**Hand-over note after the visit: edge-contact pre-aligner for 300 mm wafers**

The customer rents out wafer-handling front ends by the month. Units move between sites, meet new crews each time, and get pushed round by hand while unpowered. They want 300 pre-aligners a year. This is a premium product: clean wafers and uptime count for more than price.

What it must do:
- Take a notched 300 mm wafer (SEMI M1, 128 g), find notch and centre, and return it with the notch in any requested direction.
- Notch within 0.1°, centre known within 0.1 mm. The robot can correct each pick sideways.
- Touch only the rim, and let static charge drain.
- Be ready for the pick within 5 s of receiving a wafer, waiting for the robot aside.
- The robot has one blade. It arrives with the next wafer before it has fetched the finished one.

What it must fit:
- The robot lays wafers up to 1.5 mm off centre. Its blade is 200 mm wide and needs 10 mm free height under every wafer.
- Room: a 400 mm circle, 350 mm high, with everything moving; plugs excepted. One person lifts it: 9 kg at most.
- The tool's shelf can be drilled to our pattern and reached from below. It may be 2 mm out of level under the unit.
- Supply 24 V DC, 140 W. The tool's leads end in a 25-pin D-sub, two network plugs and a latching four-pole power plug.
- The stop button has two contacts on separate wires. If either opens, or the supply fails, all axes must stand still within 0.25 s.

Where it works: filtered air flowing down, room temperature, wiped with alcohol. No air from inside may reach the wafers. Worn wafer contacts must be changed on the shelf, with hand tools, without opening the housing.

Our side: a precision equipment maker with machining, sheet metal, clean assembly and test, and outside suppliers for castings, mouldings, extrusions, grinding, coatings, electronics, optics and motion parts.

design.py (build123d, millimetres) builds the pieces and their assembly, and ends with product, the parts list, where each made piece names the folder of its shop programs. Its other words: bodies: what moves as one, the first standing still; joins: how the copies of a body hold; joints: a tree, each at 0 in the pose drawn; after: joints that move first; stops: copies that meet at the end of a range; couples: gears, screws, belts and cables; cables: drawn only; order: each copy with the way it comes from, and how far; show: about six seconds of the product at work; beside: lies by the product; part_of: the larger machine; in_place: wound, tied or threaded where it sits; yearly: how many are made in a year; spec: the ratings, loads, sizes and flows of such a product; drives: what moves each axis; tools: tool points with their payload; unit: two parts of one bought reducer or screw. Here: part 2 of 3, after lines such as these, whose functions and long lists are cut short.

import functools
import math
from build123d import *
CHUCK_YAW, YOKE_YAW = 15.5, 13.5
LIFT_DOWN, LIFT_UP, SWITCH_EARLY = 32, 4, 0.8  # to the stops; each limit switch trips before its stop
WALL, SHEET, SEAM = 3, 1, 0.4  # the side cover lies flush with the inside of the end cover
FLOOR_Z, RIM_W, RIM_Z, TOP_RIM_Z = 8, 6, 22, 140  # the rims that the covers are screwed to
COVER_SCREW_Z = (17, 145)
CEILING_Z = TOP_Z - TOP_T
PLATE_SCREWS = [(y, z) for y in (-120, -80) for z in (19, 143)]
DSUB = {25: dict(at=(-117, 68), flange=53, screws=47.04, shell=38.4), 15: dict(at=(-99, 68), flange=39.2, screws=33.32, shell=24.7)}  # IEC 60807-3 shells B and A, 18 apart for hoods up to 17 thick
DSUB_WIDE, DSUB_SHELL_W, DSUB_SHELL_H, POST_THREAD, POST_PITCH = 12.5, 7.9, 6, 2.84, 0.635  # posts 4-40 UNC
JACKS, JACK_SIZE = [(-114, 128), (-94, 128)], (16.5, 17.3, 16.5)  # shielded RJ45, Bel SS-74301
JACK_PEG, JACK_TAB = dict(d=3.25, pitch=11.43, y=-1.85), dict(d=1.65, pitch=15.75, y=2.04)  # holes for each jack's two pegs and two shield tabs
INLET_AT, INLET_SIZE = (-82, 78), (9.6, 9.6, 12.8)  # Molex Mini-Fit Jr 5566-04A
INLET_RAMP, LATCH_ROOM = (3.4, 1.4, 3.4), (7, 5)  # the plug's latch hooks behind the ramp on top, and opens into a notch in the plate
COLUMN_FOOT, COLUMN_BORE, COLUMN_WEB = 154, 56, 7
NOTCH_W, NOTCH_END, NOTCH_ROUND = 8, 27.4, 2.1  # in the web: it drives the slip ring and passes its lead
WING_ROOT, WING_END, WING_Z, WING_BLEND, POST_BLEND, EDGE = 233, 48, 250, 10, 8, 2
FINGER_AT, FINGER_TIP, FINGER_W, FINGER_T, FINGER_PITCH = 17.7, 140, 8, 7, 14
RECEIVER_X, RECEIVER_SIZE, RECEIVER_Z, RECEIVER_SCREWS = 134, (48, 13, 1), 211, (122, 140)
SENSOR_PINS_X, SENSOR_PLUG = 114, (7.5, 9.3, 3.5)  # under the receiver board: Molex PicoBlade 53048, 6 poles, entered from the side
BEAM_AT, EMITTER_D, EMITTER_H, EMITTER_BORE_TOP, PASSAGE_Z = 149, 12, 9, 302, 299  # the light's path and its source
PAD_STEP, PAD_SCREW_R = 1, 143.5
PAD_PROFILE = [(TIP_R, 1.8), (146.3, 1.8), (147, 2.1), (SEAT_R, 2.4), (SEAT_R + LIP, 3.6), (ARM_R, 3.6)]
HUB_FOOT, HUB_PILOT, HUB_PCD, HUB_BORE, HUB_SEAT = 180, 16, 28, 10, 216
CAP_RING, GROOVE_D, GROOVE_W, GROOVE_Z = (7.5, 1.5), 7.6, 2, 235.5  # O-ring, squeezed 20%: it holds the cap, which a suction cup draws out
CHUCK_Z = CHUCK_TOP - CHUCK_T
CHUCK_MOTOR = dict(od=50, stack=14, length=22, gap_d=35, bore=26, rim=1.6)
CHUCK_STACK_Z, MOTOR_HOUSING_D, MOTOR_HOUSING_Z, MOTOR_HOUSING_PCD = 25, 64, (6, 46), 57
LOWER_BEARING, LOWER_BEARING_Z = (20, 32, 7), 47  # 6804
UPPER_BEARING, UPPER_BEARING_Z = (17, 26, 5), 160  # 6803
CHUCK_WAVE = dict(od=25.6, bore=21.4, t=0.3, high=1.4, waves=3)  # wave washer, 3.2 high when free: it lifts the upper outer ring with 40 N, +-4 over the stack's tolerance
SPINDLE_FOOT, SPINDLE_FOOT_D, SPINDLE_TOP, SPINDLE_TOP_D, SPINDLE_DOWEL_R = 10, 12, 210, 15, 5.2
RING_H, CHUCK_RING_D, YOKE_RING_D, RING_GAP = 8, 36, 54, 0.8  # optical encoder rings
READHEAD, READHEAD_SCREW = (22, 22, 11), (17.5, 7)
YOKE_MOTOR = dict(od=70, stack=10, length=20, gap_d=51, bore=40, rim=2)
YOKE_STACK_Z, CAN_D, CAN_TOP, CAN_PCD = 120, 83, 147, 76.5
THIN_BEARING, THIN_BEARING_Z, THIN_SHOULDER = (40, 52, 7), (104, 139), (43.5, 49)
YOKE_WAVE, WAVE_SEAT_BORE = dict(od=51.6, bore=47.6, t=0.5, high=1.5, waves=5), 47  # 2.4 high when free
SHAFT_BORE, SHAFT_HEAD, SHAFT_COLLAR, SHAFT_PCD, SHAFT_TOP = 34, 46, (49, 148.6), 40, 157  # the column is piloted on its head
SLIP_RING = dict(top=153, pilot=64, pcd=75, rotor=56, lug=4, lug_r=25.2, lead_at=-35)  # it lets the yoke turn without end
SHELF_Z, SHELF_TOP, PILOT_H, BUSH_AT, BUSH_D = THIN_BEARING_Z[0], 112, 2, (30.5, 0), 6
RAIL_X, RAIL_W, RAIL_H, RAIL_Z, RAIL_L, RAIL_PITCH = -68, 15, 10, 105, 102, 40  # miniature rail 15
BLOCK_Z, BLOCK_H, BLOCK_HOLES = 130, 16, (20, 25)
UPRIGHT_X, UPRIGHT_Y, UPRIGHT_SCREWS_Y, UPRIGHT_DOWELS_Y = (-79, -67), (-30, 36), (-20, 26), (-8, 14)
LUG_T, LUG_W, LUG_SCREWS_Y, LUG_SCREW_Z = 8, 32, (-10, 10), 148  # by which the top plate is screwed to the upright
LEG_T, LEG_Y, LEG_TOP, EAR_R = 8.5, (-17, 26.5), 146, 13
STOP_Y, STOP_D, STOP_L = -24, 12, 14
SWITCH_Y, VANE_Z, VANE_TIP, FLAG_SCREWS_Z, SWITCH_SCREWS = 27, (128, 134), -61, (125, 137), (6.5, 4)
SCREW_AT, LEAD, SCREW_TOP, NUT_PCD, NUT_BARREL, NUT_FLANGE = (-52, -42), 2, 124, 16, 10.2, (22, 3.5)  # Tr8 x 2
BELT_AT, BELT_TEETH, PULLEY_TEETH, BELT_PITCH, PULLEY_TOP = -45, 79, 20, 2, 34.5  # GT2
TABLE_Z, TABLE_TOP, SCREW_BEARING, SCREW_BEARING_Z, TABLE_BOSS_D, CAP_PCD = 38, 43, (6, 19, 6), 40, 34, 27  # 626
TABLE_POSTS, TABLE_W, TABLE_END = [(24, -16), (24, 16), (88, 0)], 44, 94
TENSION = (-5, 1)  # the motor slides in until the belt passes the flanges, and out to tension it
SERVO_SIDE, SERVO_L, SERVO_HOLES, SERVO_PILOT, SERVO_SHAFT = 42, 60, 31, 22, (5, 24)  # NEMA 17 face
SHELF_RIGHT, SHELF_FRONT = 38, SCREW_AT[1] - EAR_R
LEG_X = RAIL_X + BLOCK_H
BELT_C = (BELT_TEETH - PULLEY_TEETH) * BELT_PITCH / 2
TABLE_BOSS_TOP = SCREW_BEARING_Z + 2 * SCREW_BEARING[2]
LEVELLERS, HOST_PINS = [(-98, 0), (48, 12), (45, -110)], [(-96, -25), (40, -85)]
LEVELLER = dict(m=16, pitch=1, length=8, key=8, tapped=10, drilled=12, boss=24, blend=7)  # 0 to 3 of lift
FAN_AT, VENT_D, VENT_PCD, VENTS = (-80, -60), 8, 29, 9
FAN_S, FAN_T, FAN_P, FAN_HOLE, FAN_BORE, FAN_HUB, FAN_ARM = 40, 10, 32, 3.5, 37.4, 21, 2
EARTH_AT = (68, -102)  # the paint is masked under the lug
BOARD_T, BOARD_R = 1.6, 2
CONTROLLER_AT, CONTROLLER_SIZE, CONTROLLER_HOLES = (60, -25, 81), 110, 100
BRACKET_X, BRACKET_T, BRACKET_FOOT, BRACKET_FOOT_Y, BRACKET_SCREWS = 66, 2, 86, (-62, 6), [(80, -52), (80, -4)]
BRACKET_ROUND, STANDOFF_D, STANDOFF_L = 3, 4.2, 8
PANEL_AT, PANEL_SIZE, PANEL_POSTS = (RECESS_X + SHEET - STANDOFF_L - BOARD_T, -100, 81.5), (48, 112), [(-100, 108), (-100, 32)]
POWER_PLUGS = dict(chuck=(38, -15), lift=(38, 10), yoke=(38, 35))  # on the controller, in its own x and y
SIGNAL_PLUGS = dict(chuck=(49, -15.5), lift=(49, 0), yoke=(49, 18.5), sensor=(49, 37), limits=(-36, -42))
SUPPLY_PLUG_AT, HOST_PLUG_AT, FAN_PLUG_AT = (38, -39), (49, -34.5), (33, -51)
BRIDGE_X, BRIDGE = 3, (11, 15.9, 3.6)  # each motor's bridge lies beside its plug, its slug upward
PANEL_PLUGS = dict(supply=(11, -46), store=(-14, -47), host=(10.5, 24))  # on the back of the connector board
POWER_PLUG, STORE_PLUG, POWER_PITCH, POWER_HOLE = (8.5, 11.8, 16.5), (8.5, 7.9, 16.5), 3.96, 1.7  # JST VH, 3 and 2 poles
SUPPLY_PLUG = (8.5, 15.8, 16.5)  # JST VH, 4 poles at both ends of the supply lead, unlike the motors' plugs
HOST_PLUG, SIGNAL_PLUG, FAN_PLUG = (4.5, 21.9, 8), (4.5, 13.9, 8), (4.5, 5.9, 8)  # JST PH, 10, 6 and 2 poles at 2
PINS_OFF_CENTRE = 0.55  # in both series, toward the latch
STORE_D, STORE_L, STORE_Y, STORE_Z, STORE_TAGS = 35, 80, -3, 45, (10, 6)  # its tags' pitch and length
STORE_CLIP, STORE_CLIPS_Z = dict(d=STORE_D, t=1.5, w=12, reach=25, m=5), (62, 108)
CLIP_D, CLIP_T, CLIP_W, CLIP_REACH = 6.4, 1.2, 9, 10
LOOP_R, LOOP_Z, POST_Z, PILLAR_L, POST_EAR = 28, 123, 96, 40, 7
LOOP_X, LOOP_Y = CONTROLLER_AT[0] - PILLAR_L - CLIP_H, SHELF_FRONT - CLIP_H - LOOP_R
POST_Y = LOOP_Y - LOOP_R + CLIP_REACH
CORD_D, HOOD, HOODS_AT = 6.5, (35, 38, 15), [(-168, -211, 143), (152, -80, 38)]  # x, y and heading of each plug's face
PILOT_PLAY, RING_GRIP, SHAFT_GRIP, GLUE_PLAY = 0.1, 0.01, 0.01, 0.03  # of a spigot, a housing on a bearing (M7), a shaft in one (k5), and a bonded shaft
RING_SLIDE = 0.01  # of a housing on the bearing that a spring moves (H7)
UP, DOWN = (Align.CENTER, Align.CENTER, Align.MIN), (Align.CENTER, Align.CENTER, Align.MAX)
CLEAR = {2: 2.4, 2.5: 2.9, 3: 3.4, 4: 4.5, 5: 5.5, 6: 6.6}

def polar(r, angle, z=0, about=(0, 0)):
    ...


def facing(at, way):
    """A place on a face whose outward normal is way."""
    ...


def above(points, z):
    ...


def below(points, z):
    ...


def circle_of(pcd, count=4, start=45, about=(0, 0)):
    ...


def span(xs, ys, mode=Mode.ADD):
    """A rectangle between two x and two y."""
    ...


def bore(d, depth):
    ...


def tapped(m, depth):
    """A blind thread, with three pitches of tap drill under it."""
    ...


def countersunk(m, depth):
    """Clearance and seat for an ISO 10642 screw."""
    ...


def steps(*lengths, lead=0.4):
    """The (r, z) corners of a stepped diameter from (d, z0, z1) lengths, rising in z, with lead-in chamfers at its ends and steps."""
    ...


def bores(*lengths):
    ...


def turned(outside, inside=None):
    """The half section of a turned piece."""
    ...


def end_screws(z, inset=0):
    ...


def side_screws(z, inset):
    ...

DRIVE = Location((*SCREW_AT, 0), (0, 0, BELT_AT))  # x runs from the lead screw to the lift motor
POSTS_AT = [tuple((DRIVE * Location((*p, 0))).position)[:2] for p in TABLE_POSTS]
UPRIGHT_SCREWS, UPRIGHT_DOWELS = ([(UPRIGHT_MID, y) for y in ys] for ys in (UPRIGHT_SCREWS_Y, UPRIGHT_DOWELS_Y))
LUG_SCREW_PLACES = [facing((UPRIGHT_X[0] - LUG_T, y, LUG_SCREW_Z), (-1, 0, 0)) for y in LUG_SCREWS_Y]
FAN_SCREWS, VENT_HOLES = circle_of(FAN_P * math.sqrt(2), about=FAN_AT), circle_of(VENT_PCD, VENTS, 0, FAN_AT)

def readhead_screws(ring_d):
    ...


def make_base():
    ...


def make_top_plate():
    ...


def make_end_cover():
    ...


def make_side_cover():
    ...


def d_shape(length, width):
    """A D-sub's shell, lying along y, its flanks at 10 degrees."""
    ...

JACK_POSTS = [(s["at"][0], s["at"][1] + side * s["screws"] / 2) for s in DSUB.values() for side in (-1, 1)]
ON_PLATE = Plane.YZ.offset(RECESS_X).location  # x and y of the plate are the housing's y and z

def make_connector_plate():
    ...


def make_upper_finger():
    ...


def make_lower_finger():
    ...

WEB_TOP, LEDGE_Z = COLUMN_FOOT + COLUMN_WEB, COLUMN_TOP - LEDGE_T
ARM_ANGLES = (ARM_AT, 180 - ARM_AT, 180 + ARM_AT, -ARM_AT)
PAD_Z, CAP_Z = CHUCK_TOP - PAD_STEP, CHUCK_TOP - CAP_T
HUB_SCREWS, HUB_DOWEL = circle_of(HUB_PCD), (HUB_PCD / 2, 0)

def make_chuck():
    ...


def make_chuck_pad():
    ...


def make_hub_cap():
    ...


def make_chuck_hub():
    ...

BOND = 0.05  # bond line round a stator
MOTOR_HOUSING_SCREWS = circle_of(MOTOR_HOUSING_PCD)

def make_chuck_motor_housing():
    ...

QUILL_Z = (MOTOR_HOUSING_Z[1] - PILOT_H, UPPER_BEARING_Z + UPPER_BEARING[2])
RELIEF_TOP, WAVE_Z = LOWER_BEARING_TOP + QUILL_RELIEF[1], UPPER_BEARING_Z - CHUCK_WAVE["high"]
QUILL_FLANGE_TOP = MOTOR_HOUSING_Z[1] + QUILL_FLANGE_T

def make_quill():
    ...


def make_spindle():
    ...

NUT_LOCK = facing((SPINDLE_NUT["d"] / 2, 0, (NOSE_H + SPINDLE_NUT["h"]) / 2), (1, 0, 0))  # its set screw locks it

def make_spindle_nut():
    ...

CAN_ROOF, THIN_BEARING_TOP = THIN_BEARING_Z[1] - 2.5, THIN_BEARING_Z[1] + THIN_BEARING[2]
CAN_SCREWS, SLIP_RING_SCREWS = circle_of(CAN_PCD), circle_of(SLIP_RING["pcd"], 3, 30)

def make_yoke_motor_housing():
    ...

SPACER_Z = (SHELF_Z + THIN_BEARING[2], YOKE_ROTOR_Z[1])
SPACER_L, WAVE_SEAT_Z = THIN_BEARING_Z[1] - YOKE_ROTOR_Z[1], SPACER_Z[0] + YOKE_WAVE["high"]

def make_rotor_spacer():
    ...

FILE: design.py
# Lift

BLOCK_SCREW_PLACES = [facing((LEG_X + LEG_T, y * BLOCK_HOLES[1] / 2, BLOCK_Z + z * BLOCK_HOLES[0] / 2), (1, 0, 0)) for y in (-1, 1) for z in (-1, 1)]
NUT_SCREWS = circle_of(NUT_PCD, about=SCREW_AT)
LEG_MID = LEG_X + LEG_T / 2
FLAG_SCREW_PLACES = [facing((LEG_MID, LEG_Y[1], z), (0, 1, 0)) for z in FLAG_SCREWS_Z]
RAIL_SCREWS_Z = [RAIL_Z + k * RAIL_PITCH for k in (-1, 0, 1)]
STOPS_Z = (SHELF_Z - LIFT_DOWN - STOP_D / 2, SHELF_TOP + LIFT_UP + STOP_D / 2)
UPRIGHT_TAPS = {3: [(0, z) for z in RAIL_SCREWS_Z], 4: [(y, LUG_SCREW_Z) for y in LUG_SCREWS_Y], 5: [(STORE_Y + STORE_CLIP["reach"], z) for z in STORE_CLIPS_Z], 6: [(STOP_Y, z) for z in STOPS_Z]}
SWITCHES = [Location(Plane((UPRIGHT_X[1], SWITCH_Y, z), (0, 0, way), (1, 0, 0))) for z, way in ((VANE_Z[0] - LIFT_DOWN + SWITCH_EARLY, -1), (VANE_Z[1] + LIFT_UP - SWITCH_EARLY, 1))]
SWITCH_SCREW_PLACES = [at * Location((SWITCH_SCREWS[0], side * SWITCH_SCREWS[1], 0)) for at in SWITCHES for side in (-1, 1)]
CARRIAGE_CLIP = Location(Plane((LOOP_X, SHELF_FRONT, (SHELF_Z + SHELF_TOP) / 2), (1, 0, 0), (0, -1, 0)))  # the cables rise from it, clear of every edge
CLIP_SCREW_PLACE = CARRIAGE_CLIP * Location((CLIP_REACH, 0, 0))


def make_carriage():
    head_end = -YOKE_RING_D / 2 - RING_GAP - READHEAD[0]
    with BuildPart() as carriage:
        with BuildSketch(Plane.XY.offset(SHELF_Z)) as shelf:
            Circle(CAN_D / 2)
            span((LEG_X, 0), LEG_Y)
            span((SCREW_AT[0] - EAR_R + 2, SHELF_RIGHT), (SHELF_FRONT, LEG_Y[0]))
            span((0, SHELF_RIGHT), (LEG_Y[0], 0))
            fillet(shelf.vertices().filter_by(lambda v: v.Y < head_end), 8)
            for corner in ((LEG_X, LEG_Y[0]), (-CAN_D / 3, LEG_Y[1]), (CAN_D / 2, LEG_Y[0])):
                fillet(shelf.vertices().sort_by_distance((*corner, 0))[0], 2.5)
        extrude(amount=SHELF_TOP - SHELF_Z)
        with BuildSketch(Plane.XY.offset(SHELF_TOP)):
            span((LEG_X, LEG_X + LEG_T), LEG_Y)
        extrude(amount=LEG_TOP - SHELF_TOP)
        with Locations((0, 0, SHELF_TOP)):  # pilot for the motor housing
            Cylinder((YOKE_MOTOR["od"] + BOND - PILOT_PLAY) / 2, PILOT_H, align=UP)
        with Locations(*below([(0, 0)], SHELF_Z)):
            bore(THIN_BEARING[1] + RING_SLIDE, WAVE_SEAT_Z - SHELF_Z)
            bore(WAVE_SEAT_BORE, LEG_TOP - SHELF_Z)
        with Locations(*below([BUSH_AT], SHELF_Z)):  # for the motor's leads
            bore(BUSH_D, LEG_TOP - SHELF_Z)
        for d, points in ((CLEAR[3], CAN_SCREWS), (NUT_BARREL + 0.3, [SCREW_AT]), (3, [*NUT_SCREWS, *readhead_screws(YOKE_RING_D)])):
            with Locations(*above(points, SHELF_TOP)):
                bore(d, SHELF_TOP - SHELF_Z)
        with Locations(*BLOCK_SCREW_PLACES):
            countersunk(3, LEG_T)
        with Locations(*FLAG_SCREW_PLACES, CLIP_SCREW_PLACE):
            tapped(3, 7)
    return carriage.part


def make_upright():
    thick = UPRIGHT_X[1] - UPRIGHT_X[0]
    on_face = lambda points: [facing((UPRIGHT_X[1], y, z), (1, 0, 0)) for y, z in points]
    with BuildPart() as upright:
        with BuildSketch(Plane.XY.offset(FLOOR_Z)):
            span(UPRIGHT_X, UPRIGHT_Y)
            span((RAIL_X, 0), (-RAIL_W / 2, RAIL_W / 2 + 0.5), Mode.SUBTRACT)  # the rail lies against one shoulder
        extrude(amount=CEILING_Z - FLOOR_Z)
        for m, points in UPRIGHT_TAPS.items():
            with Locations(*on_face(points)):
                bore(m, thick)  # tapped through
        with Locations(*SWITCH_SCREW_PLACES):
            tapped(2, 5)
        with Locations(*below(UPRIGHT_SCREWS, FLOOR_Z)):
            tapped(5, 14)
        with Locations(*below(UPRIGHT_DOWELS, FLOOR_Z)):
            bore(4.05, 7)
    return upright.part


def make_flag():
    with BuildPart() as flag:
        with BuildSketch() as blank:
            span((LEG_X, LEG_X + LEG_T), (FLAG_SCREWS_Z[0] - 5, FLAG_SCREWS_Z[1] + 5))
            span((VANE_TIP, LEG_X), VANE_Z)
            fillet(blank.vertices(), 0.8)
            with Locations(*[(LEG_MID, z) for z in FLAG_SCREWS_Z]):
                Circle(CLEAR[3] / 2, mode=Mode.SUBTRACT)
        extrude(amount=SHEET)
    return flag.part


CAP_SCREWS = circle_of(CAP_PCD, 3, 60)
MOTOR_SLOT, SLOT_L = (BELT_C + sum(TENSION) / 2, 0), TENSION[1] - TENSION[0]
SERVO_SCREWS, SCREW_SLOTS = (circle_of(SERVO_HOLES * math.sqrt(2), about=at) for at in ((BELT_C, 0), MOTOR_SLOT))
BEARING_CAP_T, BEARING_CAP_BORE = 1.5, 15


def make_lift_bracket():
    with BuildPart() as bracket:
        with BuildSketch(Plane.XY.offset(TABLE_Z)):
            Circle(TABLE_BOSS_D / 2)
            with BuildSketch() as table:
                Polygon((0, -TABLE_BOSS_D / 2), (TABLE_POSTS[0][0] - 4, -TABLE_W / 2), (BELT_C + TABLE_W / 2, -TABLE_W / 2), (TABLE_END, -5), (TABLE_END, 5), (BELT_C + TABLE_W / 2, TABLE_W / 2), (TABLE_POSTS[0][0] - 4, TABLE_W / 2), (0, TABLE_BOSS_D / 2), align=None)
                fillet(table.vertices().filter_by(lambda v: v.X > 1), 5)
        extrude(amount=TABLE_TOP - TABLE_Z)
        with Locations((0, 0, TABLE_BOSS_TOP)):
            Cylinder(TABLE_BOSS_D / 2, TABLE_BOSS_TOP - TABLE_TOP, align=DOWN)
            bore(SCREW_BEARING[1], 2 * SCREW_BEARING[2])
            bore(SCREW_BEARING[1] - 3, TABLE_BOSS_TOP)
        with Locations(*above(CAP_SCREWS, TABLE_BOSS_TOP)):
            tapped(3, 8)
        with BuildSketch(Plane.XY.offset(TABLE_Z)):  # slots, by which the belt is tensioned
            for points, width in (([MOTOR_SLOT], SERVO_PILOT + 0.4), (SCREW_SLOTS, CLEAR[3])):
                with Locations(*[p[:2] for p in points]):
                    SlotCenterToCenter(SLOT_L, width)
            with Locations(*TABLE_POSTS):
                Circle(CLEAR[4] / 2)
        extrude(amount=TABLE_TOP - TABLE_Z, mode=Mode.SUBTRACT)
    return bracket.part


def make_bearing_cap():
    with BuildPart() as cap:
        with BuildSketch():
            Circle(TABLE_BOSS_D / 2)
            Circle(BEARING_CAP_BORE / 2, mode=Mode.SUBTRACT)
            with Locations(*[p[:2] for p in CAP_SCREWS]):
                Circle(CLEAR[3] / 2, mode=Mode.SUBTRACT)
        extrude(amount=BEARING_CAP_T)
    return cap.part


# Boards and their bracket

CONTROLLER = Location(Plane(CONTROLLER_AT, (0, -1, 0), (-1, 0, 0)))  # its parts face the mechanism
PANEL = Location(Plane(PANEL_AT, (0, 1, 0), (1, 0, 0)))
CONTROLLER_SCREWS = circle_of(CONTROLLER_HOLES * math.sqrt(2))
BRIDGES = [(BRIDGE_X, POWER_PLUGS[axis][1]) for axis in ("chuck", "lift", "yoke")]
BRACKET_Y, BRACKET_Z = ([centre + side * CONTROLLER_SIZE / 2 for side in (-1, 1)] for centre in CONTROLLER_AT[1:])
BRACKET_STANDOFFS = [tuple((CONTROLLER * Location(p)).position)[1:] for p in CONTROLLER_SCREWS] + [(POST_Y, POST_Z)]
EAR_Y, EAR_Z = (POST_Y - POST_EAR, BRACKET_Y[0]), (POST_Z - POST_EAR, POST_Z + POST_EAR)  # for the cable post


def on_panel(at):
    """A place on the connector plate, in the connector board's x and y."""
    return (at[0] - PANEL_AT[1], at[1] - PANEL_AT[2])


def make_board_bracket():
    with BuildPart() as bracket:
        with BuildSketch(Plane.XZ.offset(-BRACKET_FOOT_Y[0])) as side:
            Polygon((BRACKET_X, FLOOR_Z), (BRACKET_FOOT, FLOOR_Z), (BRACKET_FOOT, FLOOR_Z + BRACKET_T), (BRACKET_X + BRACKET_T, FLOOR_Z + BRACKET_T), (BRACKET_X + BRACKET_T, BRACKET_Z[0]), (BRACKET_X, BRACKET_Z[0]), align=None)
            for corner, r in (((BRACKET_X, FLOOR_Z), 2 * BRACKET_T), ((BRACKET_X + BRACKET_T, FLOOR_Z + BRACKET_T), BRACKET_T)):
                fillet(side.vertices().sort_by_distance((*corner, 0))[0], r)
        extrude(amount=BRACKET_FOOT_Y[0] - BRACKET_FOOT_Y[1])
        with BuildSketch(Plane.YZ.offset(BRACKET_X)) as wall:
            span(BRACKET_Y, BRACKET_Z)
            span(EAR_Y, EAR_Z)
            fillet(wall.vertices(), BRACKET_ROUND)
            with Locations(*BRACKET_STANDOFFS):
                Circle(STANDOFF_D / 2, mode=Mode.SUBTRACT)
        extrude(amount=BRACKET_T)
        with Locations(*above(BRACKET_SCREWS, FLOOR_Z + BRACKET_T)):
            bore(CLEAR[4], BRACKET_T)
    return bracket.part


def bare_board(size, thickness, holes, d):
    with BuildPart() as board:
        with BuildSketch():
            RectangleRounded(*size, BOARD_R)
            with Locations(*[p[:2] for p in holes]):
                Circle(d / 2, mode=Mode.SUBTRACT)
        extrude(amount=thickness)
    return board.part


def power_holes(places, poles):
    with Locations(*above(places, BOARD_T)):
        with GridLocations(1, POWER_PITCH, 1, poles):
            bore(POWER_HOLE, BOARD_T)


def make_controller_board():
    """With the three bridges, on which the heat sinks are bonded."""
    with BuildPart() as board:
        add(bare_board((CONTROLLER_SIZE, CONTROLLER_SIZE), BOARD_T, CONTROLLER_SCREWS, 3.2))
        power_holes([SUPPLY_PLUG_AT], 4)
        power_holes(POWER_PLUGS.values(), 3)
        with Locations(*above(BRIDGES, BOARD_T)):
            Box(*BRIDGE, align=UP)
    return board.part


def pair(pitch, y, **_):
    return [(side * pitch / 2, y) for side in (-1, 1)]


def make_connector_board():
    with BuildPart() as board:
        add(bare_board(PANEL_SIZE, BOARD_T, [on_panel(p) for p in PANEL_POSTS], 3.2))
        power_holes([PANEL_PLUGS["supply"]], 4)
        power_holes([PANEL_PLUGS["store"]], 2)
        with Locations(*above([on_panel(at) for at in JACKS], BOARD_T)):
            for hole in (JACK_PEG, JACK_TAB):
                with Locations(*pair(**hole)):
                    bore(hole["d"], BOARD_T)
    return board.part


def make_receiver_board():
    return bare_board(RECEIVER_SIZE[:2], RECEIVER_SIZE[2], [(x - RECEIVER_X, 0) for x in RECEIVER_SCREWS], 2.2)



HEAD = {2: (3.8, 1.5), 3: (5.5, 2.5), 4: (7, 3), 5: (8.5, 4), 6: (10, 5)}  # ISO 4762: head and key


def socket(key, z, depth):
    with BuildSketch(Plane.XY.offset(z)) as hexagon:
        RegularPolygon(key / 2, 6, major_radius=False)
    return extrude(hexagon.sketch, -depth, mode=Mode.PRIVATE)


def shank(m, length):
    return [(m / 2 - 0.1 * m, -length), (m / 2, 0.1 * m - length)]


@functools.cache
def cap_screw(m, length):
    r = HEAD[m][0] / 2
    with BuildPart() as screw:
        revolve(turned([*shank(m, length), (m / 2, 0), (r, 0), (r, 0.9 * m), (r - 0.08 * m, m)]), Axis.Z)
        add(socket(HEAD[m][1], m, 0.55 * m), mode=Mode.SUBTRACT)
    return screw.part


@functools.cache
def flat_screw(m, length):
    with BuildPart() as screw:
        revolve(turned([*shank(m, length), (m / 2, -0.62 * m), (1.12 * m, 0)]), Axis.Z)
        add(socket(0.64 * m, 0, 0.44 * m), mode=Mode.SUBTRACT)
    return screw.part


@functools.cache
def button_screw(m, length):
    with BuildPart() as screw:
        revolve(turned([*shank(m, length), (m / 2, 0), (0.95 * m, 0), (0.95 * m, 0.08 * m), (0.86 * m, 0.22 * m), (0.66 * m, 0.41 * m), (0.39 * m, 0.55 * m)]), Axis.Z)
        add(socket(0.64 * m, 0.55 * m, 0.35 * m), mode=Mode.SUBTRACT)
    return screw.part


@functools.cache
def set_screw(m, length):
    with BuildPart() as screw:
        revolve(turned([*shank(m, length), (m / 2, 0)]), Axis.Z)
        add(socket(m / 2, 0, 0.39 * length), mode=Mode.SUBTRACT)
    return screw.part


@functools.cache
def hex_nut(m, height):
    with BuildPart() as nut:
        with BuildSketch():
            RegularPolygon(HEAD[m][0] / 2, 6, major_radius=False)
            Circle(m / 2, mode=Mode.SUBTRACT)
        extrude(amount=height)
    return nut.part


@functools.cache
def dowel(d, length):
    with BuildPart() as pin:
        revolve(turned(steps((d, 0, length), lead=0.1 * d)), Axis.Z)
    return pin.part


@functools.cache
def disc(d, height):
    with BuildPart() as round_plate:
        Cylinder(d / 2, height, align=UP)
    return round_plate.part


@functools.cache
def tube(inner, outer, height):
    with BuildPart() as ring:
        Cylinder(outer / 2, height, align=UP)
        Cylinder(inner / 2, height, align=UP, mode=Mode.SUBTRACT)
    return ring.part


def inner_ring(bearing, across):
    return tube(bearing[0], across, bearing[2])


def outer_ring(bearing, across):
    return tube(across + 0.4, bearing[1], bearing[2])


BALL_D, BALL_CIRCLE, BALLS = 3, 46, 28  # thin section bearing 40 x 52 x 7


def thin_ring(inner, outer):
    with BuildPart() as ring:
        with BuildSketch(Plane.XZ) as section:
            span((inner / 2, outer / 2), (0, THIN_BEARING[2]))
            chamfer(section.vertices(), 0.28)
            with Locations((BALL_CIRCLE / 2, THIN_BEARING[2] / 2)):
                Circle(BALL_D * 0.52, mode=Mode.SUBTRACT)
        revolve(axis=Axis.Z)
    return ring.part


def make_yoke_bearing_outer_ring():
    return thin_ring(BALL_CIRCLE + 0.6 * BALL_D, THIN_BEARING[1])


def make_yoke_bearing_inner_ring():
    return thin_ring(THIN_BEARING[0], BALL_CIRCLE - 0.6 * BALL_D)


def make_yoke_bearing_balls():
    with BuildPart() as balls:
        with BuildSketch(Plane.XZ):  # the cage
            with Locations((BALL_CIRCLE / 2, THIN_BEARING[2] / 2 + BALL_D * 0.2)):
                Rectangle(BALL_D * 0.35, BALL_D * 0.8)
        revolve(axis=Axis.Z)
        with Locations((0, 0, THIN_BEARING[2] / 2)):
            with PolarLocations(BALL_CIRCLE / 2, BALLS):
                Sphere(BALL_D / 2)
    return balls.part


SLOTS, POLES, AIR_GAP = 18, 20, 0.6  # frameless motors


def stator_stack(od, stack, gap_d, **_):
    with BuildPart() as laminations:
        add(tube(gap_d, od, stack))
        with PolarLocations(gap_d / 2, SLOTS):
            Box(2.4, 1.2, stack, align=UP, mode=Mode.SUBTRACT)  # slot mouths between the teeth
    return laminations.part


def coil_r(od, rim, gap_d, **_):
    return (od / 2 - rim + gap_d / 2 + 1.3) / 2


def stator_windings(od, stack, length, gap_d, rim, **_):
    tall, outer, inner = (length - stack) / 2, od / 2 - rim, gap_d / 2 + 1.3
    with BuildPart() as windings:
        with Locations((0, 0, -tall), (0, 0, stack)):
            add(tube(2 * inner, 2 * outer, tall))
        ends = windings.edges().filter_by(GeomType.CIRCLE).group_by(Axis.Z)
        chamfer(ends[0] + ends[-1], tall * 0.3)
        with Locations((0, 0, -tall), (0, 0, stack + tall)):
            with PolarLocations((outer + inner) / 2, SLOTS):
                Box(outer - inner + 2, 0.5 + od / 150, tall * 1.5, mode=Mode.SUBTRACT)  # between the coils
    return windings.part


def motor_rotor(stack, gap_d, bore, **_):
    outer = gap_d / 2 - AIR_GAP
    with BuildPart() as rotor:
        with Locations((0, 0, -2)):
            add(tube(bore, 2 * outer, stack + 4))  # the magnets stand 2 out at each end
            with PolarLocations(outer, POLES):
                Box((outer - bore / 2) * 1.1, 0.5, stack + 4, align=UP, mode=Mode.SUBTRACT)  # between the magnets
    return rotor.part


def make_chuck_encoder_ring():
    with BuildPart() as ring:
        revolve(turned(steps((CHUCK_RING_D, 0, RING_H), lead=0.2), bores((SPINDLE_FOOT_D, 0, RING_H))), Axis.Z)
    return ring.part


def make_yoke_encoder_ring():
    with BuildPart() as ring:
        revolve(turned(steps((YOKE_RING_D, 0, RING_H - 1), (THIN_SHOULDER[0], RING_H - 1, RING_H), lead=0.2), bores((THIN_BEARING[0], 0, RING_H))), Axis.Z)
    return ring.part


def make_readhead():
    """Its window faces +y from the origin, and its foot lies on z = 0."""
    with BuildPart() as head:
        with BuildSketch() as foot:
            span((-READHEAD[1] / 2, READHEAD[1] / 2), (-READHEAD[0], 0))
            fillet(foot.vertices(), 1.5)
            with Locations(*[(side * READHEAD_SCREW[1], -READHEAD_SCREW[0]) for side in (-1, 1)]):
                Circle(CLEAR[3] / 2, mode=Mode.SUBTRACT)
        extrude(amount=READHEAD[2])
        with Locations((0, 0, READHEAD[2] / 2)):
            Box(8, 1, 5, mode=Mode.SUBTRACT)
    return head.part


def rail_section(length, play):
    w, n, h = RAIL_W / 2 + play, 6.3 + play, RAIL_H
    half = [(w, -play), (w, h * 0.45), (n, h * 0.58), (n, h * 0.68), (w, h * 0.8), (w, h * 0.95 + play), (w - h * 0.05, h + play)]
    with BuildPart() as bar:
        with BuildSketch(Plane.YZ):
            Polygon(*half, *[(-y, z) for y, z in half[::-1]], align=None)
        extrude(amount=length / 2, both=True)
    return bar.part


RAIL_SINK = 4.5


def make_rail():
    with BuildPart() as rail:
        add(rail_section(RAIL_L, 0))
        with Locations(*[(z - RAIL_Z, 0, RAIL_H) for z in RAIL_SCREWS_Z]):
            bore(3.5, RAIL_H)
            bore(6, RAIL_SINK)
    return rail.part


BLOCK_TAPS = [(x * BLOCK_HOLES[0] / 2, y * BLOCK_HOLES[1] / 2) for x in (-1, 1) for y in (-1, 1)]


def make_rail_block():
    with BuildPart() as block:
        with Locations((0, 0, 4)):
            Box(26.7, 32, BLOCK_H - 4, align=UP)
            Box(42.1, 31, BLOCK_H - 4.6, align=UP)  # end caps
        add(rail_section(50, 0.15), mode=Mode.SUBTRACT)
        with Locations(*above(BLOCK_TAPS, BLOCK_H)):
            bore(3, 4)
    return block.part


SCREW_NUT_Z = SCREW_BEARING_Z - 3
PULLEY = dict(od=12.22, flange=16, hub=7, face=7, length=16, groove=0.75, bore=5)  # GT2, 20 teeth


def make_lead_screw():
    with BuildPart() as screw:
        revolve(turned(steps((PULLEY["bore"], PULLEY_TOP - PULLEY["length"], PULLEY_TOP), (SCREW_BEARING[0], PULLEY_TOP, TABLE_BOSS_TOP), (8, TABLE_BOSS_TOP, SCREW_TOP))), Axis.Z)
    return screw.part


def make_lead_nut():
    with BuildPart() as nut:
        revolve(turned(steps((NUT_BARREL, -10, 0), (NUT_FLANGE[0], 0, NUT_FLANGE[1]), (NUT_BARREL, NUT_FLANGE[1], 5), lead=0.3), [(4.05, -10), (4.05, 5)]), Axis.Z)
        with Locations(*above(circle_of(NUT_PCD), NUT_FLANGE[1])):
            bore(3.5, NUT_FLANGE[1])
    return nut.part


def make_pulley():
    r, hub = PULLEY["od"] / 2, PULLEY["hub"]
    with BuildSketch() as groove:
        Polygon((0.3, 0.65), (-PULLEY["groove"], 0.56), (-PULLEY["groove"], -0.56), (0.3, -0.65), align=None)
        fillet(groove.vertices().sort_by(Axis.X)[:2], 0.5)
    with BuildPart() as pulley:
        with BuildSketch(Plane.XY.offset(hub + 1)):
            Circle(r)
            with PolarLocations(r, PULLEY_TEETH):
                add(groove.sketch, mode=Mode.SUBTRACT)
        extrude(amount=PULLEY["face"])
        Cylinder(PULLEY["flange"] / 2, hub + 1, align=UP)
        with Locations((0, 0, PULLEY["length"])):
            Cylinder(PULLEY["flange"] / 2, 1, align=DOWN)
            bore(PULLEY["bore"], PULLEY["length"])
        with Locations(*PULLEY_SET):
            bore(3, PULLEY["flange"] / 2 - 1)
    return pulley.part


PULLEY_SET = [facing(polar(PULLEY["flange"] / 2, a, PULLEY["hub"] / 2), polar(1, a)) for a in (0, 90)]
BELT_W = 6


def make_belt():
    r, back, land, tooth = PULLEY_TEETH * BELT_PITCH / (2 * math.pi), 0.376, 0.254, [(0.216, 0.706), (0.481, 0.471), (0.68, 0)]

    def point(s, h):
        """s along the pitch line, and h outside it."""
        side, s = divmod(s, BELT_C + math.pi * r)
        x, y = (s, r + h) if s < BELT_C else polar(r + h, 90 - math.degrees((s - BELT_C) / r), 0, (BELT_C, 0))[:2]
        return (BELT_C - x, -y) if side else (x, y)

    flanks = [(-u, depth) for u, depth in tooth[::-1]] + tooth
    with BuildPart() as belt:
        with BuildSketch():
            with Locations((BELT_C / 2, 0)):
                SlotCenterToCenter(BELT_C, 2 * (r + back))
            Polygon(*[point((k + 0.5) * BELT_PITCH + u, -land - depth) for k in range(BELT_TEETH) for u, depth in flanks][::-1], align=None, mode=Mode.SUBTRACT)
        extrude(amount=BELT_W / 2, both=True)
    return belt.part


SERVO_TAPS = circle_of(SERVO_HOLES * math.sqrt(2))


def make_lift_motor():
    """Its face lies on z = 0, and its shaft points down."""
    with BuildPart() as case:
        Box(SERVO_SIDE, SERVO_SIDE, SERVO_L - 14, align=UP)
        chamfer(case.edges().filter_by(Axis.Z), 4.5)
        Cylinder(SERVO_SIDE / 2 - 3, SERVO_L, align=UP)  # encoder
        Cylinder(SERVO_PILOT / 2, 2, align=DOWN)
        with Locations(*below([(0, 0)], -2)):
            bore(SERVO_SHAFT[0] + 0.2, 12)
        with Locations(*below(SERVO_TAPS, 0)):
            bore(3, 4.5)
    return case.part


def make_lift_motor_shaft():
    with BuildPart() as shaft:
        revolve(turned(steps((SERVO_SHAFT[0], -SERVO_SHAFT[1], 9.8))), Axis.Z)
    return shaft.part


SWITCH_FOOT_T = 2.5


def make_limit_switch():
    """Its beam crosses the slot along y, above the origin."""
    with BuildPart() as switch:
        with BuildSketch():
            span((-3, SWITCH_SCREWS[0] + 3), (-6.7, 6.7))
            with Locations(*[(SWITCH_SCREWS[0], side * SWITCH_SCREWS[1]) for side in (-1, 1)]):
                Circle(CLEAR[2] / 2, mode=Mode.SUBTRACT)
        extrude(amount=SWITCH_FOOT_T)
        Box(6, 13.4, 11, align=UP)
        with Locations((0, 0, 4.5)):
            Box(6, 5, 11, align=UP, mode=Mode.SUBTRACT)
    return switch.part


def p_clip(d, t, w, reach, m):
    """What it holds runs along y above the origin."""
    with BuildPart() as clip:
        with BuildSketch(Plane.XZ):
            span((0, reach + w / 2), (0, 2 * t))
            with Locations((0, d / 2 + t)):
                Circle(d / 2 + t)
                Circle(d / 2, mode=Mode.SUBTRACT)
        extrude(amount=w / 2, both=True)
        with Locations((reach, 0, 2 * t)):
            bore(CLEAR[m], 2 * t)
    return clip.part


def make_store_capacitor():
    """Its tags point down from z = 0."""
    with BuildPart() as can:
        Cylinder(STORE_D / 2, STORE_L, align=UP)
        fillet(can.edges().filter_by(GeomType.CIRCLE), 1.5)
        with GridLocations(STORE_TAGS[0], 1, 2, 1):
            Box(0.8, 4, STORE_TAGS[1], align=DOWN)
    return can.part


PILLAR_M = 3  # both threads, major diameter
PILLAR_PITCH = 0.5  # thread pitch
PILLAR_STUD = 6  # stud length
PILLAR_AF = 5.5  # width across flats
PILLAR_DEPTH = 6  # female thread depth


def make_pillar_standoff():
    up, down = (Align.CENTER, Align.CENTER, Align.MIN), (Align.CENTER, Align.CENTER, Align.MAX)
    with BuildPart() as standoff:
        Cylinder(0.59 * PILLAR_AF, PILLAR_L, align=up)
        chamfer(standoff.edges().filter_by(GeomType.CIRCLE), 0.08 * PILLAR_AF)  # turned ends, which cut the hexagon's corners
        with BuildSketch():
            RegularPolygon(PILLAR_AF / 2, 6, major_radius=False, rotation=30)
        extrude(amount=PILLAR_L, mode=Mode.INTERSECT)
        with Locations((0, 0, PILLAR_L)):
            Cylinder(PILLAR_M / 2, PILLAR_DEPTH, align=down, mode=Mode.SUBTRACT)  # female thread, at its major diameter
        Cylinder(PILLAR_M / 2 - 0.65 * PILLAR_PITCH, 1.5 * PILLAR_PITCH, align=down)  # undercut
        with Locations((0, 0, -1.5 * PILLAR_PITCH)):
            Cylinder(PILLAR_M / 2, PILLAR_STUD - 1.5 * PILLAR_PITCH, align=down)  # stud
        chamfer(standoff.edges().group_by(Axis.Z)[0], 0.6 * PILLAR_PITCH)
    return standoff.part


def make_cable_bush():
    """Its flange is caught between the carriage and the windings."""
    length = SHELF_TOP + PILOT_H - SHELF_Z
    with BuildPart() as bush:
        revolve(turned(steps((BUSH_D - 0.1, 0, length), (BUSH_D + 2, length, length + 0.8), lead=0.2), bores((4, 0, length + 0.8))), Axis.Z)
    return bush.part


def make_slip_ring_case():
    outside = steps((SLIP_RING["pilot"] - PILOT_PLAY, THIN_BEARING_TOP, CAN_TOP), (CAN_D, CAN_TOP, SLIP_RING["top"]), lead=0.3)
    inside = bores((SHAFT_COLLAR[0] + 1, THIN_BEARING_TOP, CAN_TOP + 1), (SLIP_RING["rotor"] + 0.6, CAN_TOP + 1, SLIP_RING["top"]))
    with BuildPart() as case:
        revolve(turned(outside, inside), Axis.Z)
        with Locations(*above(SLIP_RING_SCREWS, SLIP_RING["top"])):
            countersunk(3, SLIP_RING["top"] - CAN_TOP)
    return case.part

def make_slip_ring_rotor():
    """Its lead leaves through the lug that drives it."""
    top = COLUMN_FOOT - 0.2
    with BuildPart() as rotor:
        revolve(turned(steps((SLIP_RING["rotor"], SHAFT_COLLAR[1], top), lead=0.3), bores((SHAFT_HEAD + PILOT_PLAY, SHAFT_COLLAR[1], top))), Axis.Z)
        with BuildSketch(Plane.XY.offset(top - 1)):
            with Locations((SLIP_RING["lug_r"], 0)):
                SlotOverall(NOTCH_W - 0.2, SLIP_RING["lug"], rotation=90)
        extrude(amount=WEB_TOP - top + 1)
    return rotor.part


def wave_washer(od, bore, t, high, waves):
    wave = (high - t) / 2
    rims = [Edge.make_spline([polar(d / 2, a, wave + wave * math.cos(math.radians(waves * a))) for a in range(0, 360, 30 // waves)], periodic=True) for d in (bore, od)]
    with BuildPart() as washer:
        extrude(Face.make_surface_from_curves(*rims), amount=t, dir=(0, 0, 1))
    return washer.part


def make_levelling_screw():
    with BuildPart() as screw:
        revolve(turned(steps((LEVELLER["m"], 0, LEVELLER["length"]), lead=0.6)), Axis.Z)
        add(socket(LEVELLER["key"], LEVELLER["length"], LEVELLER["length"]), mode=Mode.SUBTRACT)
    return screw.part


FAN_BLADES, FAN_STRUTS = 7, 3


def make_fan_frame():
    """It blows toward -z, and its leads leave along x."""
    with BuildPart() as frame:
        with BuildSketch():
            RectangleRounded(FAN_S, FAN_S, 3.4)
            Circle(FAN_BORE / 2, mode=Mode.SUBTRACT)
            with GridLocations(FAN_P, FAN_P, 2, 2):
                Circle(FAN_HOLE / 2, mode=Mode.SUBTRACT)
        extrude(amount=FAN_T)
        with BuildSketch():
            Circle(FAN_HUB / 2)
            with PolarLocations((FAN_BORE + FAN_HUB) / 4, FAN_STRUTS):
                Rectangle((FAN_BORE - FAN_HUB) / 2 + 1, 3.8)
        extrude(amount=FAN_ARM)
    return frame.part


def make_fan_rotor():
    low, high, tip = FAN_ARM + 0.4, FAN_T - 0.5, FAN_BORE / 2 - 0.6
    with BuildPart() as rotor:
        with Locations((0, 0, (low + high) / 2)):
            with PolarLocations((tip + FAN_HUB / 2) / 2, FAN_BLADES):
                Box(tip - FAN_HUB / 2 + 3, 9, 0.8, rotation=(38, 0, 0))
            Cylinder(FAN_HUB / 2, high - low)
            Cylinder(tip, FAN_T, mode=Mode.INTERSECT)
    return rotor.part


SINK_SIDE, SINK_H, SINK_BASE, FINS = 19, 10, 2, 6


def make_heat_sink():
    with BuildPart() as sink:
        Box(SINK_SIDE, SINK_SIDE, SINK_BASE, align=UP)
        with GridLocations((SINK_SIDE - 1) / (FINS - 1), 1, FINS, 1):
            Box(1, SINK_SIDE, SINK_H, align=UP)
    return sink.part


def make_earth_lug():
    with BuildPart() as lug:
        with BuildSketch():
            Circle(4)
            span((0, 9), (-2, 2))
            Circle(2.15, mode=Mode.SUBTRACT)
        extrude(amount=0.8)
        with Locations(facing((7, 0, 2), (1, 0, 0))):
            Cylinder(2, 9, align=UP)
    return lug.part


def make_emitter():
    with BuildPart() as emitter:
        Cylinder(EMITTER_D / 2, EMITTER_H, align=UP)
        with Locations(*below([(0, 0)], 0)):
            bore(EMITTER_D - 2, 0.6)  # its lens
    return emitter.part


DSUB_H = STANDOFF_L - SHEET


def dsub_socket(poles):
    """Upright on the board, its flange against the back of the plate."""
    size = DSUB[poles]
    with BuildPart() as socket_body:
        with BuildSketch():
            RectangleRounded(DSUB_WIDE, size["flange"], 1)
        extrude(amount=DSUB_H)
        extrude(Plane.XY.offset(DSUB_H) * d_shape(size["shell"], DSUB_SHELL_W), DSUB_SHELL_H)
        with Locations(*[(0, side * size["screws"] / 2, DSUB_H) for side in (-1, 1)]):
            bore(POST_THREAD, 6)
        for x, count in ((-1.42, poles // 2 + 1), (1.42, poles // 2)):
            with Locations((x, 0, DSUB_H + DSUB_SHELL_H)):
                with GridLocations(1, 2.77, 1, count):
                    bore(1.1, 4)
    return socket_body.part


def make_jack_post():
    with BuildPart() as post:
        with BuildSketch():
            RegularPolygon(2.38, 6, major_radius=False)
        extrude(amount=4.8)
        Cylinder(POST_THREAD / 2, 5.5, align=DOWN)
        with Locations((0, 0, 4.8)):
            bore(POST_THREAD, 4)
    return post.part


def make_network_jack():
    with BuildPart() as jack:
        Box(*JACK_SIZE, align=UP)
        with BuildSketch(Plane.XY.offset(JACK_SIZE[2])):
            span((-5.9, 5.9), (-2.5, 4.5))
            span((-3.1, 3.1), (-4.3, 0))
            span((-2, 2), (-5.8, 0))
        extrude(amount=-13, mode=Mode.SUBTRACT)
        with Locations(*pair(**JACK_PEG)):
            Cylinder(JACK_PEG["d"] / 2 - 0.05, 3, align=DOWN)
    return jack.part


def make_power_inlet():
    (width, proud, length), side, mouth = INLET_RAMP, INLET_SIZE[1] / 2, INLET_SIZE[2]
    with BuildPart() as inlet:
        Box(*INLET_SIZE, align=UP)
        with BuildSketch(Plane.YZ):
            Polygon((side, mouth - length), (side + proud, mouth - length), (side, mouth), align=None)
        extrude(amount=width / 2, both=True)
        with Locations((0, 0, mouth)):
            with GridLocations(4.2, 4.2, 2, 2):
                Box(3.7, 3.7, 9, align=DOWN, mode=Mode.SUBTRACT)
    return inlet.part


def mated_plug(size):
    """A keyed header with its plug in it; its pins stand in a row along y, about the origin."""
    with BuildPart() as plug:
        with Locations((-PINS_OFF_CENTRE, 0, 0)):
            Box(size[0], size[1], 0.65 * size[2], align=UP)
            Box(size[0] - 1.4, size[1] - 1.4, size[2], align=UP)
            with Locations((size[0] / 2 - 0.7, 0, 0)):
                Box(1.2, size[1] / 3, 0.85 * size[2], align=UP)  # latch
    return plug.part


def make_sensor_plug():
    """A keyed header with its plug in it; its pins stand on the origin, and the lead leaves toward -x."""
    length, width, height = SENSOR_PLUG
    with BuildPart() as plug:
        with Locations((1, 0, height / 2)):
            Box(length - 2, width, height, align=(Align.MAX, Align.CENTER, Align.CENTER))
            Box(length, width - 1.4, height - 0.6, align=(Align.MAX, Align.CENTER, Align.CENTER))
    return plug.part


def make_cable_plug():
    """A 25-pin D-sub in a metal hood, lying flat; its face is at the origin and looks along x."""
    (length, width, height), pitch = HOOD, DSUB[25]["screws"]
    with BuildPart() as plug:
        with BuildSketch():
            Polygon((0, width / 2), (12 - length, width / 2), (-length, 9), (-length, -9), (12 - length, -width / 2), (0, -width / 2), align=None)
            span((-7, 0), (-pitch / 2 - 2.5, pitch / 2 + 2.5))
        extrude(amount=height)
        chamfer(plug.edges().group_by(Axis.Z)[0] + plug.edges().group_by(Axis.Z)[-1], 1)
        extrude(Plane((0, 0, height / 2), (0, 0, 1), (1, 0, 0)) * d_shape(DSUB[25]["shell"] + 1, DSUB_SHELL_W + 1), DSUB_SHELL_H)
        extrude(Plane((1, 0, height / 2), (0, 0, 1), (1, 0, 0)) * d_shape(DSUB[25]["shell"], DSUB_SHELL_W), DSUB_SHELL_H, mode=Mode.SUBTRACT)
        with Locations(*[facing((4, side * pitch / 2, height / 2), (1, 0, 0)) for side in (-1, 1)]):  # thumbscrews
            Cylinder(POST_THREAD / 2, 12, align=DOWN)
        with Locations(*[facing((-7, side * pitch / 2, height / 2), (1, 0, 0)) for side in (-1, 1)]):
            Cylinder(1.8, length - 2, align=DOWN)
        with Locations(*[(9 - length, side * 10, height) for side in (-1, 1)]):  # the hood's two screws
            bore(4.5, 2)
        with Locations((-8, 0, height)):
            Box(0.8, width - 10, 1, mode=Mode.SUBTRACT)
        with Locations(facing((-length, 0, height / 2), (-1, 0, 0))):  # cable bush
            Cylinder(CORD_D / 2 + 2, 3, align=UP)
    return plug.part


# Places

YOKE, CHUCK = Rot(0, 0, YOKE_YAW), Rot(0, 0, CHUCK_YAW)
ON_RAIL = lambda z: Location(Plane((RAIL_X, 0, z), (0, 0, 1), (1, 0, 0)))
MOTOR_AT = DRIVE * Pos(BELT_C, 0, TABLE_TOP)
PULLEYS = [DRIVE * Location((x, 0, PULLEY_TOP), (180, 0, 0)) for x in (0, BELT_C)]
BELT_Z = PULLEY_TOP - PULLEY["hub"] - 1 - PULLEY["face"] / 2
READHEADS = [Pos(0, -CHUCK_RING_D / 2 - RING_GAP, FLOOR_Z), Location((0, -YOKE_RING_D / 2 - RING_GAP, SHELF_Z), (0, 180, 0))]
CABLE_POST = Location(Plane((CONTROLLER_AT[0], POST_Y, POST_Z), (0, 1, 0), (-1, 0, 0)))
CLIPS = [CARRIAGE_CLIP, CABLE_POST * Pos(-CLIP_REACH, 0, PILLAR_L)]
STORE = Pos(UPRIGHT_X[0] - STORE_CLIP["t"] - STORE_D / 2, STORE_Y, STORE_Z)
STORE_CLIPS = [Location(Plane((UPRIGHT_X[0], STORE_Y, z), (0, 1, 0), (-1, 0, 0))) for z in STORE_CLIPS_Z]
PANEL_TOP = lambda at: PANEL * Pos(*on_panel(at), BOARD_T)
PANEL_BACK = lambda at: PANEL * Location((*at, 0), (0, 180, 0))
HOODS = [Location((x, y, 0), (0, 0, a)) for x, y, a in HOODS_AT]
RECEIVER_FOOT = RECEIVER_Z - RECEIVER_SIZE[2]
SENSOR_SOCKET = YOKE * Location((SENSOR_PINS_X, 0, RECEIVER_FOOT), (180, 0, 0))
PAD_TOP, FINGER_TOP = PAD_Z + PAD_PROFILE[0][1], WING_Z + FINGER_PITCH + FINGER_T

if __name__ == "__main__":
    thin_outer, thin_inner, thin_balls = make_yoke_bearing_outer_ring(), make_yoke_bearing_inner_ring(), make_yoke_bearing_balls()
    upper_finger, lower_finger, pad, spacer = make_upper_finger(), make_lower_finger(), make_chuck_pad(), make_rotor_spacer()
    readhead, switch, pulley, jack, post, hood = make_readhead(), make_limit_switch(), make_pulley(), make_network_jack(), make_jack_post(), make_cable_plug()
    supply_plug, power_plug, signal_plug, host_plug, standoff = mated_plug(SUPPLY_PLUG), mated_plug(POWER_PLUG), mated_plug(SIGNAL_PLUG), mated_plug(HOST_PLUG), tube(3, STANDOFF_D, STANDOFF_L)
    clip, store_clip, sink, leveller = p_clip(CLIP_D, CLIP_T, CLIP_W, CLIP_REACH, 3), p_clip(**STORE_CLIP), make_heat_sink(), make_levelling_screw()
    assembly = Compound(children=[
        Location() * make_base(),  # Base-1
        *[at * leveller for at in above(LEVELLERS, 0)],  # Levelling screw
        Pos(*FAN_AT, FLOOR_Z) * make_fan_frame(),  # Fan frame-1
        Pos(*FAN_AT, FLOOR_Z) * make_fan_rotor(),  # Fan rotor-1
        *[at * cap_screw(3, 16) for at in above(FAN_SCREWS, FLOOR_Z + FAN_T)],  # Fan screw
        Location() * make_top_plate(),  # Top plate-1
        *[at * cap_screw(4, 16) for at in LUG_SCREW_PLACES],  # Top plate screw
        Location() * make_end_cover(),  # End cover-1
        *[at * flat_screw(3, 8) for z in COVER_SCREW_Z for at in end_screws(z)],  # End cover screw
        Location() * make_side_cover(),  # Side cover-1
        *[at * button_screw(3, 6) for z in COVER_SCREW_Z for at in side_screws(z, WALL - SHEET)],  # Side cover screw

        ON_PLATE * make_connector_plate(),  # Connector plate-1
        *[ON_PLATE * at * button_screw(3, 4) for at in above(PLATE_SCREWS, SHEET)],  # Plate screw
        *[ON_PLATE * at * standoff for at in below(PANEL_POSTS, SHEET)],  # Standoff
        PANEL * make_connector_board(),  # Connector board-1
        *[PANEL_BACK(on_panel(p)) * button_screw(3, 6) for p in PANEL_POSTS],  # Board screw
        PANEL_TOP(DSUB[25]["at"]) * dsub_socket(25),  # Signal socket-1
        PANEL_TOP(DSUB[15]["at"]) * dsub_socket(15),  # Service socket-1
        *[ON_PLATE * at * post for at in above(JACK_POSTS, SHEET)],  # Jack post
        *[PANEL_TOP(p) * jack for p in JACKS],  # Network jack
        PANEL_TOP(INLET_AT) * make_power_inlet(),  # Power inlet-1
        PANEL_BACK(PANEL_PLUGS["supply"]) * supply_plug,  # Supply plug-1
        PANEL_BACK(PANEL_PLUGS["store"]) * mated_plug(STORE_PLUG),  # Store plug-1
        PANEL_BACK(PANEL_PLUGS["host"]) * host_plug,  # Host plug-1
        Location() * make_board_bracket(),  # Board bracket-1
        *[at * cap_screw(4, 8) for at in above(BRACKET_SCREWS, FLOOR_Z + BRACKET_T)],  # Bracket screw
        *[facing((BRACKET_X + BRACKET_T, y, z), (-1, 0, 0)) * standoff for y, z in BRACKET_STANDOFFS],  # Standoff
        CONTROLLER * make_controller_board(),  # Controller board-1
        *[CONTROLLER * at * button_screw(3, 6) for at in above(CONTROLLER_SCREWS, BOARD_T)],  # Board screw
        CABLE_POST * make_pillar_standoff(),  # Cable post-1
        *[CONTROLLER * at * sink for at in above(BRIDGES, BOARD_T + BRIDGE[2])],  # Heat sink
        CONTROLLER * Pos(*SUPPLY_PLUG_AT, BOARD_T) * supply_plug,  # Supply plug-2
        *[CONTROLLER * at * power_plug for at in above(POWER_PLUGS.values(), BOARD_T)],  # Power plug
        *[CONTROLLER * at * signal_plug for at in above(SIGNAL_PLUGS.values(), BOARD_T)],  # Signal plug
        CONTROLLER * Pos(*HOST_PLUG_AT, BOARD_T) * host_plug,  # Host plug-2
        CONTROLLER * Pos(*FAN_PLUG_AT, BOARD_T) * mated_plug(FAN_PLUG),  # Fan plug-1
        Location((*EARTH_AT, FLOOR_Z), (0, 0, 90)) * make_earth_lug(),  # Earth lug-1
        Pos(*EARTH_AT, FLOOR_Z + 0.8) * cap_screw(4, 8),  # Earth screw-1

        Location() * make_chuck_motor_housing(),  # Chuck motor housing-1
        *[at * flat_screw(3, 12) for at in below(MOTOR_HOUSING_SCREWS, 0)],  # Motor housing screw
        Pos(0, 0, CHUCK_STACK_Z) * stator_stack(**CHUCK_MOTOR),  # Chuck stator-1
        Pos(0, 0, CHUCK_STACK_Z) * stator_windings(**CHUCK_MOTOR),  # Chuck windings-1
        Pos(0, 0, CHUCK_STACK_Z) * motor_rotor(**CHUCK_MOTOR),  # Chuck rotor-1
        Location() * make_quill(),  # Quill-1
        *[at * cap_screw(3, 12) for at in above(MOTOR_HOUSING_SCREWS, QUILL_FLANGE_TOP)],  # Quill screw
        CHUCK * make_spindle(),  # Spindle-1
        Pos(0, 0, LOWER_BEARING_Z) * inner_ring(LOWER_BEARING, 23.8),  # Lower bearing inner ring-1
        Pos(0, 0, LOWER_BEARING_Z) * outer_ring(LOWER_BEARING, 23.8),  # Lower bearing outer ring-1
        Pos(0, 0, WAVE_Z) * wave_washer(**CHUCK_WAVE),  # Wave washer-1
        Pos(0, 0, UPPER_BEARING_Z) * inner_ring(UPPER_BEARING, 19.9),  # Upper bearing inner ring-1
        Pos(0, 0, UPPER_BEARING_Z) * outer_ring(UPPER_BEARING, 19.9),  # Upper bearing outer ring-1
        Pos(0, 0, QUILL_Z[1]) * make_spindle_nut(),  # Spindle nut-1
        Pos(0, 0, QUILL_Z[1]) * NUT_LOCK * Pos(0, 0, -0.5) * set_screw(3, 5),  # Nut set screw-1
        Pos(0, 0, SPINDLE_FOOT) * make_chuck_encoder_ring(),  # Chuck encoder ring-1
        READHEADS[0] * readhead,  # Chuck readhead-1
        READHEADS[1] * readhead,  # Yoke readhead-1
        *[at * cap_screw(3, 16) for at in above(readhead_screws(CHUCK_RING_D), FLOOR_Z + READHEAD[2]) + below(readhead_screws(YOKE_RING_D), SHELF_Z - READHEAD[2])],  # Readhead screw
        CHUCK * Pos(SPINDLE_DOWEL_R, 0, SPINDLE_TOP - 5) * dowel(2, 8),  # Spindle dowel-1
        CHUCK * make_chuck_hub(),  # Chuck hub-1
        Pos(0, 0, HUB_SEAT) * cap_screw(5, 16),  # Hub screw-1
        CHUCK * Pos(*HUB_DOWEL, CHUCK_Z - 5) * dowel(3, 8),  # Chuck dowel-1
        CHUCK * make_chuck(),  # Chuck-1
        *[CHUCK * at * flat_screw(3, 8) for at in above(HUB_SCREWS, CAP_Z)],  # Chuck screw
        CHUCK * make_hub_cap(),  # Hub cap-1
        Pos(0, 0, GROOVE_Z + GROOVE_W / 2) * Torus(sum(CAP_RING) / 2, CAP_RING[1] / 2),  # Cap ring-1
        *[CHUCK * Location((0, 0, PAD_Z), (0, 0, a)) * pad for a in ARM_ANGLES],  # Chuck pad
        *[CHUCK * Location(polar(PAD_SCREW_R, a, PAD_TOP)) * flat_screw(2, 4) for a in ARM_ANGLES],  # Pad screw

        Location() * make_upright(),  # Upright-1
        *[at * dowel(4, 14) for at in above(UPRIGHT_DOWELS, 0)],  # Upright dowel
        *[at * flat_screw(5, 20) for at in below(UPRIGHT_SCREWS, 0)],  # Upright screw
        ON_RAIL(RAIL_Z) * make_rail(),  # Rail-1
        *[ON_RAIL(z) * Pos(0, 0, RAIL_H - RAIL_SINK) * cap_screw(3, 12) for z in RAIL_SCREWS_Z],  # Rail screw
        ON_RAIL(BLOCK_Z) * make_rail_block(),  # Rail block-1
        *[facing((UPRIGHT_X[1], STOP_Y, z), (1, 0, 0)) * tube(6.2, STOP_D, STOP_L) for z in STOPS_Z],  # Stop bush
        *[facing((UPRIGHT_X[1] + STOP_L, STOP_Y, z), (1, 0, 0)) * cap_screw(6, 25) for z in STOPS_Z],  # Stop screw
        *[at * switch for at in SWITCHES],  # Limit switch
        *[at * Pos(0, 0, SWITCH_FOOT_T) * cap_screw(2, 6) for at in SWITCH_SCREW_PLACES],  # Switch screw
        STORE * make_store_capacitor(),  # Store capacitor-1
        *[at * store_clip for at in STORE_CLIPS],  # Store clip
        *[at * Pos(STORE_CLIP["reach"], 0, 2 * STORE_CLIP["t"]) * button_screw(STORE_CLIP["m"], 12) for at in STORE_CLIPS],  # Store screw
        DRIVE * make_lift_bracket(),  # Lift bracket-1
        *[at * tube(4.3, 8, TABLE_Z - FLOOR_Z) for at in above(POSTS_AT, FLOOR_Z)],  # Bracket spacer
        *[at * cap_screw(4, 40) for at in above(POSTS_AT, TABLE_TOP)],  # Spacer screw
        *[DRIVE * Pos(0, 0, SCREW_BEARING_Z + k * SCREW_BEARING[2]) * inner_ring(SCREW_BEARING, 10.2) for k in (0, 1)],  # Screw bearing inner ring
        *[DRIVE * Pos(0, 0, SCREW_BEARING_Z + k * SCREW_BEARING[2]) * outer_ring(SCREW_BEARING, 10.2) for k in (0, 1)],  # Screw bearing outer ring
        DRIVE * Pos(0, 0, TABLE_BOSS_TOP) * make_bearing_cap(),  # Bearing cap-1
        *[DRIVE * at * cap_screw(3, 8) for at in above(CAP_SCREWS, TABLE_BOSS_TOP + BEARING_CAP_T)],  # Cap screw
        DRIVE * make_lead_screw(),  # Lead screw-1
        DRIVE * Pos(0, 0, SCREW_NUT_Z) * hex_nut(6, 3),  # Lead screw lock nut-1
        MOTOR_AT * make_lift_motor(),  # Lift motor-1
        MOTOR_AT * make_lift_motor_shaft(),  # Lift motor shaft-1
        *[DRIVE * at * cap_screw(3, 8) for at in below(SERVO_SCREWS, TABLE_Z)],  # Motor screw
        *[at * pulley for at in PULLEYS],  # Pulley
        *[at * hole * Pos(0, 0, -0.5) * set_screw(3, 5) for at in PULLEYS for hole in PULLEY_SET],  # Pulley set screw
        DRIVE * Pos(0, 0, BELT_Z) * make_belt(),  # Belt-1

        Location() * make_carriage(),  # Carriage-1
        *[at * flat_screw(3, 12) for at in BLOCK_SCREW_PLACES],  # Block screw
        Pos(*SCREW_AT, SHELF_TOP) * make_lead_nut(),  # Lead nut-1
        *[at * cap_screw(3, 10) for at in above(NUT_SCREWS, SHELF_TOP + NUT_FLANGE[1])],  # Nut screw
        Plane.XZ.offset(-LEG_Y[1] - SHEET).location * make_flag(),  # Flag-1
        *[at * Pos(0, 0, SHEET) * button_screw(3, 6) for at in FLAG_SCREW_PLACES],  # Flag screw
        Pos(*BUSH_AT, SHELF_Z) * make_cable_bush(),  # Cable bush-1
        *[at * clip for at in CLIPS],  # Cable clip
        *[at * Pos(CLIP_REACH, 0, 2 * CLIP_T) * button_screw(3, 6) for at in CLIPS],  # Clip screw
        Location() * make_yoke_motor_housing(),  # Yoke motor housing-1
        *[at * cap_screw(3, 16) for at in below(CAN_SCREWS, SHELF_Z)],  # Yoke motor screw
        Pos(0, 0, YOKE_STACK_Z) * stator_stack(**YOKE_MOTOR),  # Yoke stator-1
        Pos(0, 0, YOKE_STACK_Z) * stator_windings(**YOKE_MOTOR),  # Yoke windings-1
        Pos(0, 0, YOKE_STACK_Z) * motor_rotor(**YOKE_MOTOR),  # Yoke rotor-1
        *[Pos(0, 0, z) * thin_outer for z in THIN_BEARING_Z],  # Yoke bearing outer ring
        *[Pos(0, 0, z) * thin_balls for z in THIN_BEARING_Z],  # Yoke bearing balls
        *[Pos(0, 0, z) * thin_inner for z in THIN_BEARING_Z],  # Yoke bearing inner ring
        Pos(0, 0, SPACER_Z[0]) * wave_washer(**YOKE_WAVE),  # Yoke wave spring-1
        *[Pos(0, 0, z) * spacer for z in SPACER_Z],  # Rotor spacer
        Pos(0, 0, SHELF_Z - RING_H) * make_yoke_encoder_ring(),  # Yoke encoder ring-1
